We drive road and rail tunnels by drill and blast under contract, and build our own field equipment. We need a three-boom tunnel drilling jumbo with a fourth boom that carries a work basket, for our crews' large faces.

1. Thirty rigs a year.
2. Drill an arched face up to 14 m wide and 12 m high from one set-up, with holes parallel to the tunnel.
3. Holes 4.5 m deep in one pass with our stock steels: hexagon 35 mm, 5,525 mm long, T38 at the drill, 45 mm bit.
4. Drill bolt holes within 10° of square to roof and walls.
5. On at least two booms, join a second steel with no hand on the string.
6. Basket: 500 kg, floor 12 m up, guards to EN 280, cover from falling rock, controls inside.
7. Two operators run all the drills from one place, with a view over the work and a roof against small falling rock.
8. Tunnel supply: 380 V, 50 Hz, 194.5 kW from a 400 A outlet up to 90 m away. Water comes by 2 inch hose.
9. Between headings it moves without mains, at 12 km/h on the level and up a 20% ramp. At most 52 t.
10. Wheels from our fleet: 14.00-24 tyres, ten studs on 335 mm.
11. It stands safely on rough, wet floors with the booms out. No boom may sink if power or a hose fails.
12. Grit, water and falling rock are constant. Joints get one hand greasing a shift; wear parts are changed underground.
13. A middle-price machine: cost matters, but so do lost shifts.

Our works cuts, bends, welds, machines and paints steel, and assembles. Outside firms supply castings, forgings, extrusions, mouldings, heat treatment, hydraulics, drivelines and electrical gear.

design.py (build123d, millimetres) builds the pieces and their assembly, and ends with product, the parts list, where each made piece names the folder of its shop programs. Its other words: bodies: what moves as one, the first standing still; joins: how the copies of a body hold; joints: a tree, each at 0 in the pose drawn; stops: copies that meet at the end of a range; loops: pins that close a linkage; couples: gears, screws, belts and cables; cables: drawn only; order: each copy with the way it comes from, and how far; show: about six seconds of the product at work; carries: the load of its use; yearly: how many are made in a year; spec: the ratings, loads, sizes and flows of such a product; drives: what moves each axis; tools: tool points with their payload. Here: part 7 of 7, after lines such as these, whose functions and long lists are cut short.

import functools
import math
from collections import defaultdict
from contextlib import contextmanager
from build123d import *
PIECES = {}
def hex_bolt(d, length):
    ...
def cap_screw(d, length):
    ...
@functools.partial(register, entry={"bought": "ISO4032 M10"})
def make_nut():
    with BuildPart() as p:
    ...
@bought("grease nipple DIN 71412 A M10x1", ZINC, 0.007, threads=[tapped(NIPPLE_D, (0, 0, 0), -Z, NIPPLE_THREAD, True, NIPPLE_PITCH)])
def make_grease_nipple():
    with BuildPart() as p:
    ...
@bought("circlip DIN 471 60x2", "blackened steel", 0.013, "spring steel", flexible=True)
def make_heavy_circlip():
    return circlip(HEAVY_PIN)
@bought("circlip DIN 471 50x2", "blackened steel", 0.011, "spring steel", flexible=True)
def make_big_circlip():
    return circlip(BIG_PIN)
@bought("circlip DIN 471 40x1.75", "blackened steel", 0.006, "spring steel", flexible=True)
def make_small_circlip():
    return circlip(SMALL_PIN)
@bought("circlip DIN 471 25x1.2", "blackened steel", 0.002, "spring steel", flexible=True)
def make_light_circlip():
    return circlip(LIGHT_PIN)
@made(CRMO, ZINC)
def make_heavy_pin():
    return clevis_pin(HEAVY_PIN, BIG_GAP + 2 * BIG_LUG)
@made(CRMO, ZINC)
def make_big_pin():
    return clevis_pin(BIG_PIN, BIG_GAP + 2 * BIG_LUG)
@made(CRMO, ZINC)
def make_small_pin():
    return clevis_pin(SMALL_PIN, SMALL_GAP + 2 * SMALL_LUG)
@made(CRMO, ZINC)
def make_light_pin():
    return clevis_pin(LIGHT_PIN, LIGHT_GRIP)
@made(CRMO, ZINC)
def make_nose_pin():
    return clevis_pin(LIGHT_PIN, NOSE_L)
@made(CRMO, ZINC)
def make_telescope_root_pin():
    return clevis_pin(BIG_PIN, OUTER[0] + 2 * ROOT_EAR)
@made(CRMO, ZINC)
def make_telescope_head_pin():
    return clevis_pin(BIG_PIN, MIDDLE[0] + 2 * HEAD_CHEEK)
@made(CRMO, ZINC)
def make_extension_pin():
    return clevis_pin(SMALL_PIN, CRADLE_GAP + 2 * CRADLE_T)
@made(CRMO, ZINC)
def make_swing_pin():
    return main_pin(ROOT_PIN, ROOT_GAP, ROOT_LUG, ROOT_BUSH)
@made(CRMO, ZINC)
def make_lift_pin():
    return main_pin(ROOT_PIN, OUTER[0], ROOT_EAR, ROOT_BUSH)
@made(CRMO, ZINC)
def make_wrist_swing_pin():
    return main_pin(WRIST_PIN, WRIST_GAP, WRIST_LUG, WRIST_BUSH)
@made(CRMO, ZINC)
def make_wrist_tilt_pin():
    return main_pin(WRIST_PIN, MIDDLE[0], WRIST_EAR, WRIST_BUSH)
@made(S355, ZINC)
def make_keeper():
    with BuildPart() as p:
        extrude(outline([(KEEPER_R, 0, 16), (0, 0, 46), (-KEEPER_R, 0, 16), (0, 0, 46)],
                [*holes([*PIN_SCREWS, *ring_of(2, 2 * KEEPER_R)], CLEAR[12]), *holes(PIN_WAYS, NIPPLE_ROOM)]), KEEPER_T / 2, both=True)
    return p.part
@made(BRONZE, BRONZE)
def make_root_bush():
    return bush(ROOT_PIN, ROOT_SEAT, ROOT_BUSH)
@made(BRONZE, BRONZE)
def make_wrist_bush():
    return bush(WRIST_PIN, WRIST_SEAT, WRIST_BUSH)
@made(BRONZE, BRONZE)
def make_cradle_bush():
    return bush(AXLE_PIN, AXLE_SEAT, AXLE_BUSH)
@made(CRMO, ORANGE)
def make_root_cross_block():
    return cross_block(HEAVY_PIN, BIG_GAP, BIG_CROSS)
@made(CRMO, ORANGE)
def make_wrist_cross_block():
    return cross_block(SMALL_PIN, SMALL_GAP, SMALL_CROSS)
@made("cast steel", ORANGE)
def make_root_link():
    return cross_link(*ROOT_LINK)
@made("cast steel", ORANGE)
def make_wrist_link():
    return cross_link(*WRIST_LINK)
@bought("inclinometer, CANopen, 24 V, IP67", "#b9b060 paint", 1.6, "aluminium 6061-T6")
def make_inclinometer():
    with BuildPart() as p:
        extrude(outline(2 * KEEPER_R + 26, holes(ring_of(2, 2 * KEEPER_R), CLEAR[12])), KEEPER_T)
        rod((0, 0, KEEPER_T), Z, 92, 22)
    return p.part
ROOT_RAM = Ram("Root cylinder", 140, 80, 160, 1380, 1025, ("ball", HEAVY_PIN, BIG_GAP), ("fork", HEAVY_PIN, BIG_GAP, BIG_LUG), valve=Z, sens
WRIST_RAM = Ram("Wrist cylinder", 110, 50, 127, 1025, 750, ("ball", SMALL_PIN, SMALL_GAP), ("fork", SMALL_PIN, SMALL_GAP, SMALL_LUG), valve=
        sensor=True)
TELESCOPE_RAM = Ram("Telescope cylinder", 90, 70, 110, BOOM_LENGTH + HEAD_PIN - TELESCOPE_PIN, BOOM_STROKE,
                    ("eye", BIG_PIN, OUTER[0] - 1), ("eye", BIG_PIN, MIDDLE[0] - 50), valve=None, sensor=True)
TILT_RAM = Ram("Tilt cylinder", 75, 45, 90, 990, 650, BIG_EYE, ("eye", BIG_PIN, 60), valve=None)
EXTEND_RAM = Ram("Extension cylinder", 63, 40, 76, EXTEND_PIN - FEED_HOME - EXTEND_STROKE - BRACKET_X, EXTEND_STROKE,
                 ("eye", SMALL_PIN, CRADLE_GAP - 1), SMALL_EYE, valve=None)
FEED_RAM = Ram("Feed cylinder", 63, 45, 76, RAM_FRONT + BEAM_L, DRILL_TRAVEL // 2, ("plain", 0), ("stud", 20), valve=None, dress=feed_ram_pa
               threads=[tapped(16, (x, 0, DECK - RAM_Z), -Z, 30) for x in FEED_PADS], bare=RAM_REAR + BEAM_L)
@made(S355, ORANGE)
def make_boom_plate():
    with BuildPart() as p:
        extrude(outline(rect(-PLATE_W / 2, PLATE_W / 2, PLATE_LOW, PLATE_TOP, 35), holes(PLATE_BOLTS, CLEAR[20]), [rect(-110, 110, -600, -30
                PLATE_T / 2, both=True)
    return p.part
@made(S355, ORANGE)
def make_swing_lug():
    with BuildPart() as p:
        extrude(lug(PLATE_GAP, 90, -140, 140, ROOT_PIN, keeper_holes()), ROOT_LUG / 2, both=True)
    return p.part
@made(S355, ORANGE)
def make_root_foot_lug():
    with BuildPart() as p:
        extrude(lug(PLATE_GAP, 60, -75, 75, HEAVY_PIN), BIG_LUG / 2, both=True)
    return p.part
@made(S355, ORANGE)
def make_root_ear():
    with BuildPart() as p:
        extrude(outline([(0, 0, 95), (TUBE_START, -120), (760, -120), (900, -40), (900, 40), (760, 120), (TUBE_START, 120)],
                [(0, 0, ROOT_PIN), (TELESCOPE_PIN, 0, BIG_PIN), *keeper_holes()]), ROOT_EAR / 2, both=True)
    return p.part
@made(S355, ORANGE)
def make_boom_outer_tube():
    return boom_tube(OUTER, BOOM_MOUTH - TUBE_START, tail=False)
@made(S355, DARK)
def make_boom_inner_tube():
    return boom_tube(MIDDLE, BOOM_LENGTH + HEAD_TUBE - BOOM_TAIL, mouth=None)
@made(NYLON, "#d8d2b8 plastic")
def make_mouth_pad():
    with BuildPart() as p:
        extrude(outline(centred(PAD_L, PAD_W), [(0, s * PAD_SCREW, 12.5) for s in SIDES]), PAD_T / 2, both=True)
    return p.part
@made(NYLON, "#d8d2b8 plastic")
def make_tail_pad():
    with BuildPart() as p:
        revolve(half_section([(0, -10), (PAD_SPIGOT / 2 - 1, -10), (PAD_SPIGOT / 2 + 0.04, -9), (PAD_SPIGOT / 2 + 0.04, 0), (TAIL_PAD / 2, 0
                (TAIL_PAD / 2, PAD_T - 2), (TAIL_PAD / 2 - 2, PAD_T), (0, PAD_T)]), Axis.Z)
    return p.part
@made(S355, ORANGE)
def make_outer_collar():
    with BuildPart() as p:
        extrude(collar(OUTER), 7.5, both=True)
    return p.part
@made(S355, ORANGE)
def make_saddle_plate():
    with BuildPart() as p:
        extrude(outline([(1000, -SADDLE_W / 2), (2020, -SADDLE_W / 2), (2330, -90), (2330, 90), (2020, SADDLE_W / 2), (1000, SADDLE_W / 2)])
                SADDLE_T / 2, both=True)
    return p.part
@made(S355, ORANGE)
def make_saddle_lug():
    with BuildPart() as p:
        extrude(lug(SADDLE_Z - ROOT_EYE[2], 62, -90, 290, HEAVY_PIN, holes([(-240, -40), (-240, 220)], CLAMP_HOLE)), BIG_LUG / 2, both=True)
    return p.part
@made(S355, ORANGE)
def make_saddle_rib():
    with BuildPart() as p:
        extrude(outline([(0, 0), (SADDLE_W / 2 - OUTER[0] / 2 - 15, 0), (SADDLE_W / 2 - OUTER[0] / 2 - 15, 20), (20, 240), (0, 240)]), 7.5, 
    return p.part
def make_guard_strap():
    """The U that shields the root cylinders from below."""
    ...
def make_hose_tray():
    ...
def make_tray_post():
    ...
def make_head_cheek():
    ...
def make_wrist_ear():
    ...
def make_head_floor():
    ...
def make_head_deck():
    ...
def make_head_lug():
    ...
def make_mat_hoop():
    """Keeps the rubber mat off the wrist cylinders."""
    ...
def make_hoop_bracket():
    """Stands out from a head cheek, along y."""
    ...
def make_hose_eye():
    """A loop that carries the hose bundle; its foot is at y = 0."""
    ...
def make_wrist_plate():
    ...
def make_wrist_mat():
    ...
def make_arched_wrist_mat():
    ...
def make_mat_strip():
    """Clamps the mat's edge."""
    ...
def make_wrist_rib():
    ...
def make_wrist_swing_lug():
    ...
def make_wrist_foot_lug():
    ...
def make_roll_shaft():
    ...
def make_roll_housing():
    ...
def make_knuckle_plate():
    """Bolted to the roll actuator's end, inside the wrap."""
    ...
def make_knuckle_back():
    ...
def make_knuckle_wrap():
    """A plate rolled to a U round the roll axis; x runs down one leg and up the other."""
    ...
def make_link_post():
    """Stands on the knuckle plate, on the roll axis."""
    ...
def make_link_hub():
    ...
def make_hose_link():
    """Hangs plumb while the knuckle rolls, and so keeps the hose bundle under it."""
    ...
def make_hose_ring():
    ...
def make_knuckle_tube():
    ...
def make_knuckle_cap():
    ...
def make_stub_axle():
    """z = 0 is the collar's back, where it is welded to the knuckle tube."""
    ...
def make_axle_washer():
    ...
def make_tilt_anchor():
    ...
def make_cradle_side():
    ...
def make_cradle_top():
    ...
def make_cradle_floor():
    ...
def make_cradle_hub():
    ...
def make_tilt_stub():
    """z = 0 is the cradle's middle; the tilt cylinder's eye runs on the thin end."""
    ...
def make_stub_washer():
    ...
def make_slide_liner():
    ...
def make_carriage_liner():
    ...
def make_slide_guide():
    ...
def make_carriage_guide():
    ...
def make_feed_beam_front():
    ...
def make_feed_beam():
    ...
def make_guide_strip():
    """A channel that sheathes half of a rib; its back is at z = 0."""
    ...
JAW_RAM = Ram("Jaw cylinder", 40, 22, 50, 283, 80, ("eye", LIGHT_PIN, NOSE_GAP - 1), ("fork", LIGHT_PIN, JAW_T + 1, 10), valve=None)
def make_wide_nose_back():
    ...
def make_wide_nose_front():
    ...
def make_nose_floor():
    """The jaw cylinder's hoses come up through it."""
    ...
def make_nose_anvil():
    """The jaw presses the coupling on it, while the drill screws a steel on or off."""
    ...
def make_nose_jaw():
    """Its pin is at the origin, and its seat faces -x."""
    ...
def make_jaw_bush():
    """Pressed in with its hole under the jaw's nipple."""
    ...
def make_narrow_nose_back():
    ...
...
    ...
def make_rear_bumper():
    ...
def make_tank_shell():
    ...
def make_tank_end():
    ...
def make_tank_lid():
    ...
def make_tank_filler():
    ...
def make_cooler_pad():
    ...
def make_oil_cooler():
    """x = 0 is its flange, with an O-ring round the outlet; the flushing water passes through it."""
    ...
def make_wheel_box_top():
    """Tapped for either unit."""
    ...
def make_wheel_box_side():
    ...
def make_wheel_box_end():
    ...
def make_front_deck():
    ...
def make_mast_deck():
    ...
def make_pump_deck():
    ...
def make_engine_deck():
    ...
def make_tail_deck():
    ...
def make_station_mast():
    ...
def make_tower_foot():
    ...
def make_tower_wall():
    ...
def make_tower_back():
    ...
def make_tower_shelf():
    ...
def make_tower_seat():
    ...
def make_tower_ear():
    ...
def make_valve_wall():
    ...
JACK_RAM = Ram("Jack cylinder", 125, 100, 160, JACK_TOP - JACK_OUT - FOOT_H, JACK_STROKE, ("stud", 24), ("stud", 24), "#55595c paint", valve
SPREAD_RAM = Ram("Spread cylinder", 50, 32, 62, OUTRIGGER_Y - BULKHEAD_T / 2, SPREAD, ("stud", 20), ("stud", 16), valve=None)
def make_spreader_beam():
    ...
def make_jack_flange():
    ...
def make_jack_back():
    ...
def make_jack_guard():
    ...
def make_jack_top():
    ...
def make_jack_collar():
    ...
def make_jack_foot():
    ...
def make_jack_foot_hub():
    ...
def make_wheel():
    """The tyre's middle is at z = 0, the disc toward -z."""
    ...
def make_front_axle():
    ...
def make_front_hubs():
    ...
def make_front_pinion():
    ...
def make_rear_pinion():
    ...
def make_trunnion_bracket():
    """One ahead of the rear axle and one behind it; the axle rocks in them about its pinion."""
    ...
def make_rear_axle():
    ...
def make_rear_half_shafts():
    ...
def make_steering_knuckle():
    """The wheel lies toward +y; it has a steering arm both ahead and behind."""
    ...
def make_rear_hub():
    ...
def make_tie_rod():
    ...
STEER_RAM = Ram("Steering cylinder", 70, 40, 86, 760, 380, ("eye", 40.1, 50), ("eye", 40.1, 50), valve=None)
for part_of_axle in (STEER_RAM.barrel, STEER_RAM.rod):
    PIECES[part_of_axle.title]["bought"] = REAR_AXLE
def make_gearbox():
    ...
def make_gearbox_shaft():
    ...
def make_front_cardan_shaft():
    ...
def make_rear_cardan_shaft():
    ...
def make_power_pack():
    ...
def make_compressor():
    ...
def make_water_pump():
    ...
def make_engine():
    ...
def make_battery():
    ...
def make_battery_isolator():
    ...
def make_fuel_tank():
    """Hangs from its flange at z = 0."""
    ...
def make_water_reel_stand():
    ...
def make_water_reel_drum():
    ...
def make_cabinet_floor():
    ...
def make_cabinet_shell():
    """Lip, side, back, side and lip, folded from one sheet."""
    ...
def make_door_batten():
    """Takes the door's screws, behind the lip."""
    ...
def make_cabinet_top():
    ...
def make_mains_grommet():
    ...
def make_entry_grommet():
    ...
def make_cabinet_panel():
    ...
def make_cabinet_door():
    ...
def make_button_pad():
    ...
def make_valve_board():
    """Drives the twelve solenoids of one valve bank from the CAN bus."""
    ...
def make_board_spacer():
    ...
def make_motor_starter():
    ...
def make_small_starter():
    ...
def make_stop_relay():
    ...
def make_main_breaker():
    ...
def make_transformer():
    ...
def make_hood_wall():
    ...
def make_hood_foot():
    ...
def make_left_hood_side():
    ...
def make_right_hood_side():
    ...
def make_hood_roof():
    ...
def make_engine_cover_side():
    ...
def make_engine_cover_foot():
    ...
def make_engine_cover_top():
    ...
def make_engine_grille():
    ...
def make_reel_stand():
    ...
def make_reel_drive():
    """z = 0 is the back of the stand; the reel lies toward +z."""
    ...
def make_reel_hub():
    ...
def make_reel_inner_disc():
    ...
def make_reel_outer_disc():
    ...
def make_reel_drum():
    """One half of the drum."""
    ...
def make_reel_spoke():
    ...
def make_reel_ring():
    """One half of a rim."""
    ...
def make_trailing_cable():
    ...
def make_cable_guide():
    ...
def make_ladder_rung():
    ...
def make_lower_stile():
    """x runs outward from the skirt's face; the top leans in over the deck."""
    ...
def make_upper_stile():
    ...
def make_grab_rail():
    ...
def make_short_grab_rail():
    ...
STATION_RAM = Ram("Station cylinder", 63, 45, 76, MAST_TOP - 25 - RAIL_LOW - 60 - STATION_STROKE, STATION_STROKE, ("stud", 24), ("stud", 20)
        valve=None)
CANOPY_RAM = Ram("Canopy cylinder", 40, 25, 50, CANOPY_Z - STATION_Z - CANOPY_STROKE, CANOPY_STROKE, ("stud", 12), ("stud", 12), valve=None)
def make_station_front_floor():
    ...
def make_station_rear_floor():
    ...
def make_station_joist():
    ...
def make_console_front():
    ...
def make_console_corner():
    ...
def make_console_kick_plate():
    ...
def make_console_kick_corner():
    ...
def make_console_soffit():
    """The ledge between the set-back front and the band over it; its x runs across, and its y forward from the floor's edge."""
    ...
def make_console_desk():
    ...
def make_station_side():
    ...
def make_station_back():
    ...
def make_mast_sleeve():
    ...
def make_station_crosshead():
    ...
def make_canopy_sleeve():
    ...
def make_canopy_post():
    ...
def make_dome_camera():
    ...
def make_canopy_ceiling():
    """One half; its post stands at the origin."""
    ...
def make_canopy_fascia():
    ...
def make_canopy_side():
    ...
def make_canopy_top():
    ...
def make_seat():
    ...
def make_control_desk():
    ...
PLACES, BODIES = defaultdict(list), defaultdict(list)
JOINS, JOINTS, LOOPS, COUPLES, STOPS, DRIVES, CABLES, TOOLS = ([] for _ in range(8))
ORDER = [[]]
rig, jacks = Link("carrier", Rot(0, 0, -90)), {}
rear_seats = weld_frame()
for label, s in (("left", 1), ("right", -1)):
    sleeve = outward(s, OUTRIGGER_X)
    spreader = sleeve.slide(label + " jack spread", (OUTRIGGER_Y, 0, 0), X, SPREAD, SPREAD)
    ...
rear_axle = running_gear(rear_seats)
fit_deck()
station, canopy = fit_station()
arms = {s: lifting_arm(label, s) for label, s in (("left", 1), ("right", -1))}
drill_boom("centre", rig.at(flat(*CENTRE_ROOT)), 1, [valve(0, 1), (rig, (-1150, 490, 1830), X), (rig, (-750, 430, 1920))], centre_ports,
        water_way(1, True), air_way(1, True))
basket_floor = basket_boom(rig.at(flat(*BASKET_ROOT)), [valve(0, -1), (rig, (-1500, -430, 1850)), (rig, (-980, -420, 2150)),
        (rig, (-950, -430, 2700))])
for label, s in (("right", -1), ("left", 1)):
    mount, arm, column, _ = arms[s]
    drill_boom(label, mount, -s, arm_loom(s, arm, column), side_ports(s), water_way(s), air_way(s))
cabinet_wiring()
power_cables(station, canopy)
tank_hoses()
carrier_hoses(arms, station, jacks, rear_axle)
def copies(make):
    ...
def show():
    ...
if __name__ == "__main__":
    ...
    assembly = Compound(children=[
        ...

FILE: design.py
        *copies(make_guard_strap),  # Guard strap
        *copies(make_hose_tray),  # Hose tray
        *copies(make_tray_post),  # Tray post
        *copies(make_head_cheek),  # Head cheek
        *copies(make_wrist_ear),  # Wrist ear
        *copies(make_head_floor),  # Head floor
        *copies(make_head_deck),  # Head deck
        *copies(make_head_lug),  # Head lug
        *copies(make_mat_hoop),  # Mat hoop
        *copies(make_hoop_bracket),  # Hoop bracket
        *copies(make_hose_eye),  # Hose eye
        *copies(make_wrist_plate),  # Wrist plate
        *copies(make_wrist_mat),  # Wrist mat
        *copies(make_arched_wrist_mat),  # Arched wrist mat
        *copies(make_mat_strip),  # Mat strip
        *copies(make_wrist_rib),  # Wrist rib
        *copies(make_wrist_swing_lug),  # Wrist swing lug
        *copies(make_wrist_foot_lug),  # Wrist foot lug
        *copies(make_roll_shaft),  # Roll shaft
        *copies(make_roll_housing),  # Roll housing
        *copies(make_knuckle_plate),  # Knuckle plate
        *copies(make_knuckle_back),  # Knuckle back
        *copies(make_knuckle_wrap),  # Knuckle wrap
        *copies(make_link_post),  # Link post
        *copies(make_link_hub),  # Link hub
        *copies(make_hose_link),  # Hose link
        *copies(make_hose_ring),  # Hose ring
        *copies(make_knuckle_tube),  # Knuckle tube
        *copies(make_knuckle_cap),  # Knuckle cap
        *copies(make_stub_axle),  # Stub axle
        *copies(make_axle_washer),  # Axle washer
        *copies(make_tilt_anchor),  # Tilt anchor
        *copies(make_cradle_side),  # Cradle side
        *copies(make_cradle_top),  # Cradle top
        *copies(make_cradle_floor),  # Cradle floor
        *copies(make_cradle_hub),  # Cradle hub
        *copies(make_tilt_stub),  # Tilt stub
        *copies(make_stub_washer),  # Stub washer
        *copies(make_slide_liner),  # Slide liner
        *copies(make_carriage_liner),  # Carriage liner
        *copies(make_slide_guide),  # Slide guide
        *copies(make_carriage_guide),  # Carriage guide
        *copies(make_feed_beam_front),  # Feed beam front
        *copies(make_feed_beam),  # Feed beam
        *copies(make_guide_strip),  # Guide strip
        *copies(JAW_RAM.barrel),  # Jaw cylinder barrel
        *copies(JAW_RAM.rod),  # Jaw cylinder rod
        *copies(make_wide_nose_back),  # Wide nose back
        *copies(make_wide_nose_front),  # Wide nose front
        *copies(make_nose_floor),  # Nose floor
        *copies(make_nose_anvil),  # Nose anvil
        *copies(make_nose_jaw),  # Nose jaw
        *copies(make_jaw_bush),  # Jaw bush
        *copies(make_narrow_nose_back),  # Narrow nose back
        *copies(make_narrow_nose_front),  # Narrow nose front
        *copies(make_nose_wall),  # Nose wall
        *copies(make_rod_bush),  # Rod bush
        *copies(make_stinger_disc),  # Stinger disc
        *copies(make_nose_pad),  # Nose pad
        *copies(make_feed_end_plate),  # Feed end plate
        *copies(make_rope_clamp),  # Rope clamp
        *copies(make_extension_bracket),  # Extension bracket
        *copies(make_extension_lug),  # Extension lug
        *copies(make_spacer_block),  # Spacer block
        *copies(make_upright),  # Upright
        *copies(make_guard_rail),  # Guard rail
        *copies(make_feed_manifold),  # Feed manifold
        *copies(make_side_feed_manifold),  # Side feed manifold
        *copies(make_gripper_foot),  # Gripper foot
        *copies(make_gripper_lug),  # Gripper lug
        *copies(make_swing_actuator),  # Swing actuator
        *copies(make_swing_actuator_shaft),  # Swing actuator shaft
        *copies(make_gripper_arm),  # Gripper arm
        *copies(make_gripper_cheek),  # Gripper cheek
        *copies(make_clamp_cylinder),  # Clamp cylinder
        *copies(make_clamp_piston),  # Clamp piston
        *copies(make_gripper_jaw),  # Gripper jaw
        *copies(make_sled),  # Sled
        *copies(make_rope_anchor),  # Rope anchor
        *copies(make_rope_tensioner),  # Rope tensioner
        *copies(make_carriage),  # Carriage
        *copies(make_sheave),  # Sheave
        *copies(make_sheave_axle),  # Sheave axle
        *copies(make_rod_guide),  # Rod guide
        *copies(make_open_rod_guide),  # Open rod guide
        *copies(make_open_rod_liner),  # Open rod liner
        *copies(make_hose_drum),  # Hose drum
        *copies(make_rock_drill),  # Rock drill
        *copies(make_shank),  # Shank
        *copies(make_coupling),  # Coupling
        *copies(STAGE_RAM.barrel),  # First stage cylinder barrel
        *copies(STAGE_RAM.rod),  # First stage cylinder rod
        *copies(INNER_RAM.barrel),  # Second stage cylinder barrel
        *copies(INNER_RAM.rod),  # Second stage cylinder rod
        *copies(LEVEL_RAM.barrel),  # Levelling cylinder barrel
        *copies(LEVEL_RAM.rod),  # Levelling cylinder rod
        *copies(make_basket_base_tube),  # Basket base tube
        *copies(make_basket_middle_tube),  # Basket middle tube
        *copies(make_basket_inner_tube),  # Basket inner tube
        *copies(make_stage_sleeve),  # Stage sleeve
        *copies(make_stage_tail_plate),  # Stage tail plate
        *copies(make_stage_base_lug),  # Stage base lug
        *copies(make_stage_sleeve_lug),  # Stage sleeve lug
        *copies(make_barrel_stirrup),  # Barrel stirrup
        *copies(make_basket_head_cheek),  # Basket head cheek
        *copies(make_basket_head_floor),  # Basket head floor
        *copies(make_levelling_lug),  # Levelling lug
        *copies(make_basket_pin),  # Basket pin
        *copies(make_basket_head_pin),  # Basket head pin
        *copies(make_basket_hub),  # Basket hub
        *copies(make_basket_bracket),  # Basket bracket
        *copies(make_floor_bearer),  # Floor bearer
        *copies(make_floor_cross_bearer),  # Floor cross bearer
        *copies(make_mesh_floor),  # Mesh floor
        *copies(make_basket_rim),  # Basket rim
        *copies(make_front_knee_rail),  # Front knee rail
        *copies(make_rear_knee_rail),  # Rear knee rail
        *copies(make_front_hand_rail),  # Front hand rail
        *copies(make_rear_hand_rail),  # Rear hand rail
        *copies(make_knee_post),  # Knee post
        *copies(make_hand_post),  # Hand post
        *copies(make_inner_rail),  # Inner rail
        *copies(make_latch_post),  # Latch post
        *copies(make_gate_sleeve),  # Gate sleeve
        *copies(make_gate_hoop),  # Gate hoop
        *copies(make_gate_tab),  # Gate tab
        *copies(make_latch_lug),  # Latch lug
        *copies(make_gate_stop),  # Gate stop
        *copies(make_plunger),  # Plunger
        *copies(make_plunger_pin),  # Plunger pin
        *copies(make_roof_sleeve),  # Roof sleeve
        *copies(make_roof_collar),  # Roof collar
        *copies(make_roof_post),  # Roof post
        *copies(make_post_cap),  # Post cap
        *copies(make_roof_rung),  # Roof rung
        *copies(make_basket_roof),  # Basket roof
        *copies(make_control_bracket),  # Control bracket
        *copies(make_valve_bank),  # Valve bank
        *copies(make_stop_button),  # Stop button
        *copies(make_work_lamp),  # Work lamp
        *copies(ARM_RAM.barrel),  # Arm cylinder barrel
        *copies(ARM_RAM.rod),  # Arm cylinder rod
        *copies(make_arm_cheek),  # Arm cheek
        *copies(make_arm_top_flange),  # Arm top flange
        *copies(make_arm_under_flange),  # Arm under flange
        *copies(make_arm_end_plate),  # Arm end plate
        *copies(make_arm_bulkhead),  # Arm bulkhead
        *copies(make_arm_lug),  # Arm lug
        *copies(make_arm_boss),  # Arm boss
        *copies(make_link_cheek),  # Link cheek
        *copies(make_link_web),  # Link web
        *copies(make_arm_pin),  # Arm pin
        *copies(make_wide_pin),  # Wide pin
        *copies(make_column_ear),  # Column ear
        *copies(make_column_seat),  # Column seat
        *copies(make_column_back),  # Column back
        *copies(make_column_outer_wall),  # Column outer wall
        *copies(make_column_inner_wall),  # Column inner wall
        *copies(make_column_roof),  # Column roof
        *copies(make_lamp_stalk),  # Lamp stalk
        *copies(make_lamp_shield),  # Lamp shield
        *copies(make_frame_rail),  # Frame rail
        *copies(make_frame_tie),  # Frame tie
        *copies(make_deck_bar),  # Deck bar
        *copies(make_rear_deck_bar),  # Rear deck bar
        *copies(make_axle_seat),  # Axle seat
        *copies(make_gearbox_seat),  # Gearbox seat
        *copies(make_station_ram_seat),  # Station ram seat
        *copies(make_outrigger_tube),  # Outrigger tube
        *copies(make_outrigger_bulkhead),  # Outrigger bulkhead
        *copies(make_outrigger_collar),  # Outrigger collar
        *copies(make_nose_cheek),  # Nose cheek
        *copies(make_nose_plate),  # Nose plate
        *copies(make_lamp_bar),  # Lamp bar
        *copies(make_nose_brow),  # Nose brow
        *copies(make_nose_chin),  # Nose chin
        *copies(make_nose_corner),  # Nose corner
        *copies(make_nose_wing),  # Nose wing
        *copies(make_nose_rib),  # Nose rib
        *copies(make_cowl),  # Cowl
        *copies(make_arm_ram_lug),  # Arm ram lug
        *copies(make_mudguard),  # Mudguard
        *copies(make_mudguard_wall),  # Mudguard wall
        *copies(make_front_skirt),  # Front skirt
        *copies(make_ladder_skirt),  # Ladder skirt
        *copies(make_arch_skirt),  # Arch skirt
        *copies(make_skirt_wall),  # Skirt wall
        *copies(make_reel_skirt),  # Reel skirt
        *copies(make_rear_skirt),  # Rear skirt
        *copies(make_rear_bumper),  # Rear bumper
        *copies(make_tank_shell),  # Tank shell
        *copies(make_tank_end),  # Tank end
        *copies(make_tank_lid),  # Tank lid
        *copies(make_tank_filler),  # Tank filler
        *copies(make_cooler_pad),  # Cooler pad
        *copies(make_oil_cooler),  # Oil cooler
        *copies(make_wheel_box_top),  # Wheel box top
        *copies(make_wheel_box_side),  # Wheel box side
        *copies(make_wheel_box_end),  # Wheel box end
        *copies(make_front_deck),  # Front deck
        *copies(make_mast_deck),  # Mast deck
        *copies(make_pump_deck),  # Pump deck
        *copies(make_engine_deck),  # Engine deck
        *copies(make_tail_deck),  # Tail deck
        *copies(make_station_mast),  # Station mast
        *copies(make_tower_foot),  # Tower foot
        *copies(make_tower_wall),  # Tower wall
        *copies(make_tower_back),  # Tower back
        *copies(make_tower_shelf),  # Tower shelf
        *copies(make_tower_seat),  # Tower seat
        *copies(make_tower_ear),  # Tower ear
        *copies(make_valve_wall),  # Valve wall
        *copies(JACK_RAM.barrel),  # Jack cylinder barrel
        *copies(JACK_RAM.rod),  # Jack cylinder rod
        *copies(SPREAD_RAM.barrel),  # Spread cylinder barrel
        *copies(SPREAD_RAM.rod),  # Spread cylinder rod
        *copies(make_spreader_beam),  # Spreader beam
        *copies(make_jack_flange),  # Jack flange
        *copies(make_jack_back),  # Jack back
        *copies(make_jack_guard),  # Jack guard
        *copies(make_jack_top),  # Jack top
        *copies(make_jack_collar),  # Jack collar
        *copies(make_jack_foot),  # Jack foot
        *copies(make_jack_foot_hub),  # Jack foot hub
        *copies(make_wheel),  # Wheel
        *copies(make_front_axle),  # Front axle
        *copies(make_front_hubs),  # Front hubs
        *copies(make_front_pinion),  # Front pinion
        *copies(make_rear_pinion),  # Rear pinion
        *copies(make_trunnion_bracket),  # Trunnion bracket
        *copies(make_rear_axle),  # Rear axle
        *copies(make_rear_half_shafts),  # Rear half shafts
        *copies(make_steering_knuckle),  # Steering knuckle
        *copies(make_rear_hub),  # Rear hub
        *copies(make_tie_rod),  # Tie rod
        *copies(STEER_RAM.barrel),  # Steering cylinder barrel
        *copies(STEER_RAM.rod),  # Steering cylinder rod
        *copies(make_gearbox),  # Gearbox
        *copies(make_gearbox_shaft),  # Gearbox shaft
        *copies(make_front_cardan_shaft),  # Front cardan shaft
        *copies(make_rear_cardan_shaft),  # Rear cardan shaft
        *copies(make_power_pack),  # Power pack
        *copies(make_compressor),  # Compressor
        *copies(make_water_pump),  # Water pump
        *copies(make_engine),  # Engine
        *copies(make_battery),  # Battery
        *copies(make_battery_isolator),  # Battery isolator
        *copies(make_fuel_tank),  # Fuel tank
        *copies(make_water_reel_stand),  # Water reel stand
        *copies(make_water_reel_drum),  # Water reel drum
        *copies(make_cabinet_floor),  # Cabinet floor
        *copies(make_cabinet_shell),  # Cabinet shell
        *copies(make_door_batten),  # Door batten
        *copies(make_cabinet_top),  # Cabinet top
        *copies(make_mains_grommet),  # Mains grommet
        *copies(make_entry_grommet),  # Entry grommet
        *copies(make_cabinet_panel),  # Cabinet panel
        *copies(make_cabinet_door),  # Cabinet door
        *copies(make_button_pad),  # Button pad
        *copies(make_valve_board),  # Valve board
        *copies(make_board_spacer),  # Board spacer
        *copies(make_motor_starter),  # Motor starter
        *copies(make_small_starter),  # Small starter
        *copies(make_stop_relay),  # Stop relay
        *copies(make_main_breaker),  # Main breaker
        *copies(make_transformer),  # Transformer
        *copies(make_hood_wall),  # Hood wall
        *copies(make_hood_foot),  # Hood foot
        *copies(make_left_hood_side),  # Left hood side
        *copies(make_right_hood_side),  # Right hood side
        *copies(make_hood_roof),  # Hood roof
        *copies(make_engine_cover_side),  # Engine cover side
        *copies(make_engine_cover_foot),  # Engine cover foot
        *copies(make_engine_cover_top),  # Engine cover top
        *copies(make_engine_grille),  # Engine grille
        *copies(make_reel_stand),  # Reel stand
        *copies(make_reel_drive),  # Reel drive
        *copies(make_reel_hub),  # Reel hub
        *copies(make_reel_inner_disc),  # Reel inner disc
        *copies(make_reel_outer_disc),  # Reel outer disc
        *copies(make_reel_drum),  # Reel drum
        *copies(make_reel_spoke),  # Reel spoke
        *copies(make_reel_ring),  # Reel ring
        *copies(make_trailing_cable),  # Trailing cable
        *copies(make_cable_guide),  # Cable guide
        *copies(make_ladder_rung),  # Ladder rung
        *copies(make_lower_stile),  # Lower stile
        *copies(make_upper_stile),  # Upper stile
        *copies(make_grab_rail),  # Grab rail
        *copies(make_short_grab_rail),  # Short grab rail
        *copies(STATION_RAM.barrel),  # Station cylinder barrel
        *copies(STATION_RAM.rod),  # Station cylinder rod
        *copies(CANOPY_RAM.barrel),  # Canopy cylinder barrel
        *copies(CANOPY_RAM.rod),  # Canopy cylinder rod
        *copies(make_station_front_floor),  # Station front floor
        *copies(make_station_rear_floor),  # Station rear floor
        *copies(make_station_joist),  # Station joist
        *copies(make_console_front),  # Console front
        *copies(make_console_corner),  # Console corner
        *copies(make_console_kick_plate),  # Console kick plate
        *copies(make_console_kick_corner),  # Console kick corner
        *copies(make_console_soffit),  # Console soffit
        *copies(make_console_desk),  # Console desk
        *copies(make_station_side),  # Station side
        *copies(make_station_back),  # Station back
        *copies(make_mast_sleeve),  # Mast sleeve
        *copies(make_station_crosshead),  # Station crosshead
        *copies(make_canopy_sleeve),  # Canopy sleeve
        *copies(make_canopy_post),  # Canopy post
        *copies(make_dome_camera),  # Dome camera
        *copies(make_canopy_ceiling),  # Canopy ceiling
        *copies(make_canopy_fascia),  # Canopy fascia
        *copies(make_canopy_side),  # Canopy side
        *copies(make_canopy_top),  # Canopy top
        *copies(make_seat),  # Seat
        *copies(make_control_desk),  # Control desk
        *copies(hex_bolt(10, 25)),  # Bolt M10x25
        *copies(hex_bolt(10, 30)),  # Bolt M10x30
        *copies(hex_bolt(10, 80)),  # Bolt M10x80
        *copies(hex_bolt(12, 20)),  # Bolt M12x20
        *copies(hex_bolt(12, 25)),  # Bolt M12x25
        *copies(hex_bolt(12, 30)),  # Bolt M12x30
        *copies(hex_bolt(12, 35)),  # Bolt M12x35
        *copies(hex_bolt(12, 50)),  # Bolt M12x50
        *copies(hex_bolt(12, 80)),  # Bolt M12x80
        *copies(hex_bolt(12, 140)),  # Bolt M12x140
        *copies(hex_bolt(16, 40)),  # Bolt M16x40
        *copies(hex_bolt(16, 60)),  # Bolt M16x60
        *copies(hex_bolt(16, 80)),  # Bolt M16x80
        *copies(hex_bolt(20, 45)),  # Bolt M20x45
        *copies(hex_bolt(20, 50)),  # Bolt M20x50
        *copies(hex_bolt(20, 55)),  # Bolt M20x55
        *copies(hex_bolt(20, 65)),  # Bolt M20x65
        *copies(hex_bolt(20, 80)),  # Bolt M20x80
        *copies(hex_bolt(24, 60)),  # Bolt M24x60
        *copies(hex_bolt(24, 140)),  # Bolt M24x140
        *copies(cap_screw(3, 8)),  # Cap screw M3x8
        *copies(cap_screw(6, 16)),  # Cap screw M6x16
        *copies(cap_screw(8, 10)),  # Cap screw M8x10
        *copies(cap_screw(8, 20)),  # Cap screw M8x20
        *copies(cap_screw(8, 35)),  # Cap screw M8x35
        *copies(cap_screw(12, 25)),  # Cap screw M12x25
        *copies(cap_screw(12, 30)),  # Cap screw M12x30
        *copies(cap_screw(12, 75)),  # Cap screw M12x75
        *copies(cap_screw(16, 65)),  # Cap screw M16x65
        *copies(cap_screw(20, 50)),  # Cap screw M20x50
        *copies(cap_screw(20, 60)),  # Cap screw M20x60
    ])

product = {
    "name": "Three-boom tunnel drilling jumbo", "yearly": 30,
    "pieces": PIECES, "bodies": BODIES, "joins": JOINS, "joints": JOINTS, "loops": LOOPS, "couples": COUPLES, "stops": STOPS,
    "drives": DRIVES, "tools": TOOLS,
    # Mains, 380 V 50 Hz, 370 A: trailing cable, slip rings and a 58 mm lead to the 400 A breaker. From there three star-delta starters
    #   feed the 55 kW power packs (105 A, 32 mm leads), two direct starters the water pump and the compressor (22 A, 18 mm leads),
    #   and a 14 mm lead the transformer.
    # 24 V, from the transformer, or on the move from the two batteries through the isolator (60 A; 400 A to the engine's starter):
    #   nine valve boards (8 A fuse each; 12 solenoids of 0.5 A, by an 11 mm lead to each bank), the stop relay and the starters' coils.
    #   Fused outlets of their own feed the lamps on the columns (4.2 A each) and in the nose (8.3 A) by cores in three valve leads,
    #   and the two desks by their 10 mm leads; the desks feed the canopy's lamps (8.3 A) and the camera.
    # Inclinometers and stroke sensors take 24 V and the CAN bus from their bank's board, by its lead and the 8 mm wires in the looms.
    # Oil, 230 bar: every cylinder and motor has its hoses from a valve bank; the load-holding valves are the brakes.
    #   Each feed cylinder's oil passes the 150 bar reducing valve in its feed's manifold.
    # The stop buttons on the cabinet, at the station and in the basket lie in series on the stop relay, which drops the starters
    #   and the solenoids' supply on every board.
    "cables": CABLES,
    "order": ORDER[0], "show": show(),
    "carries": [{"on": [basket_floor], "newtons": 4900}],
    "spec": {"grams": 46_000_000, "volts": 380, "watts": 194_500},
}
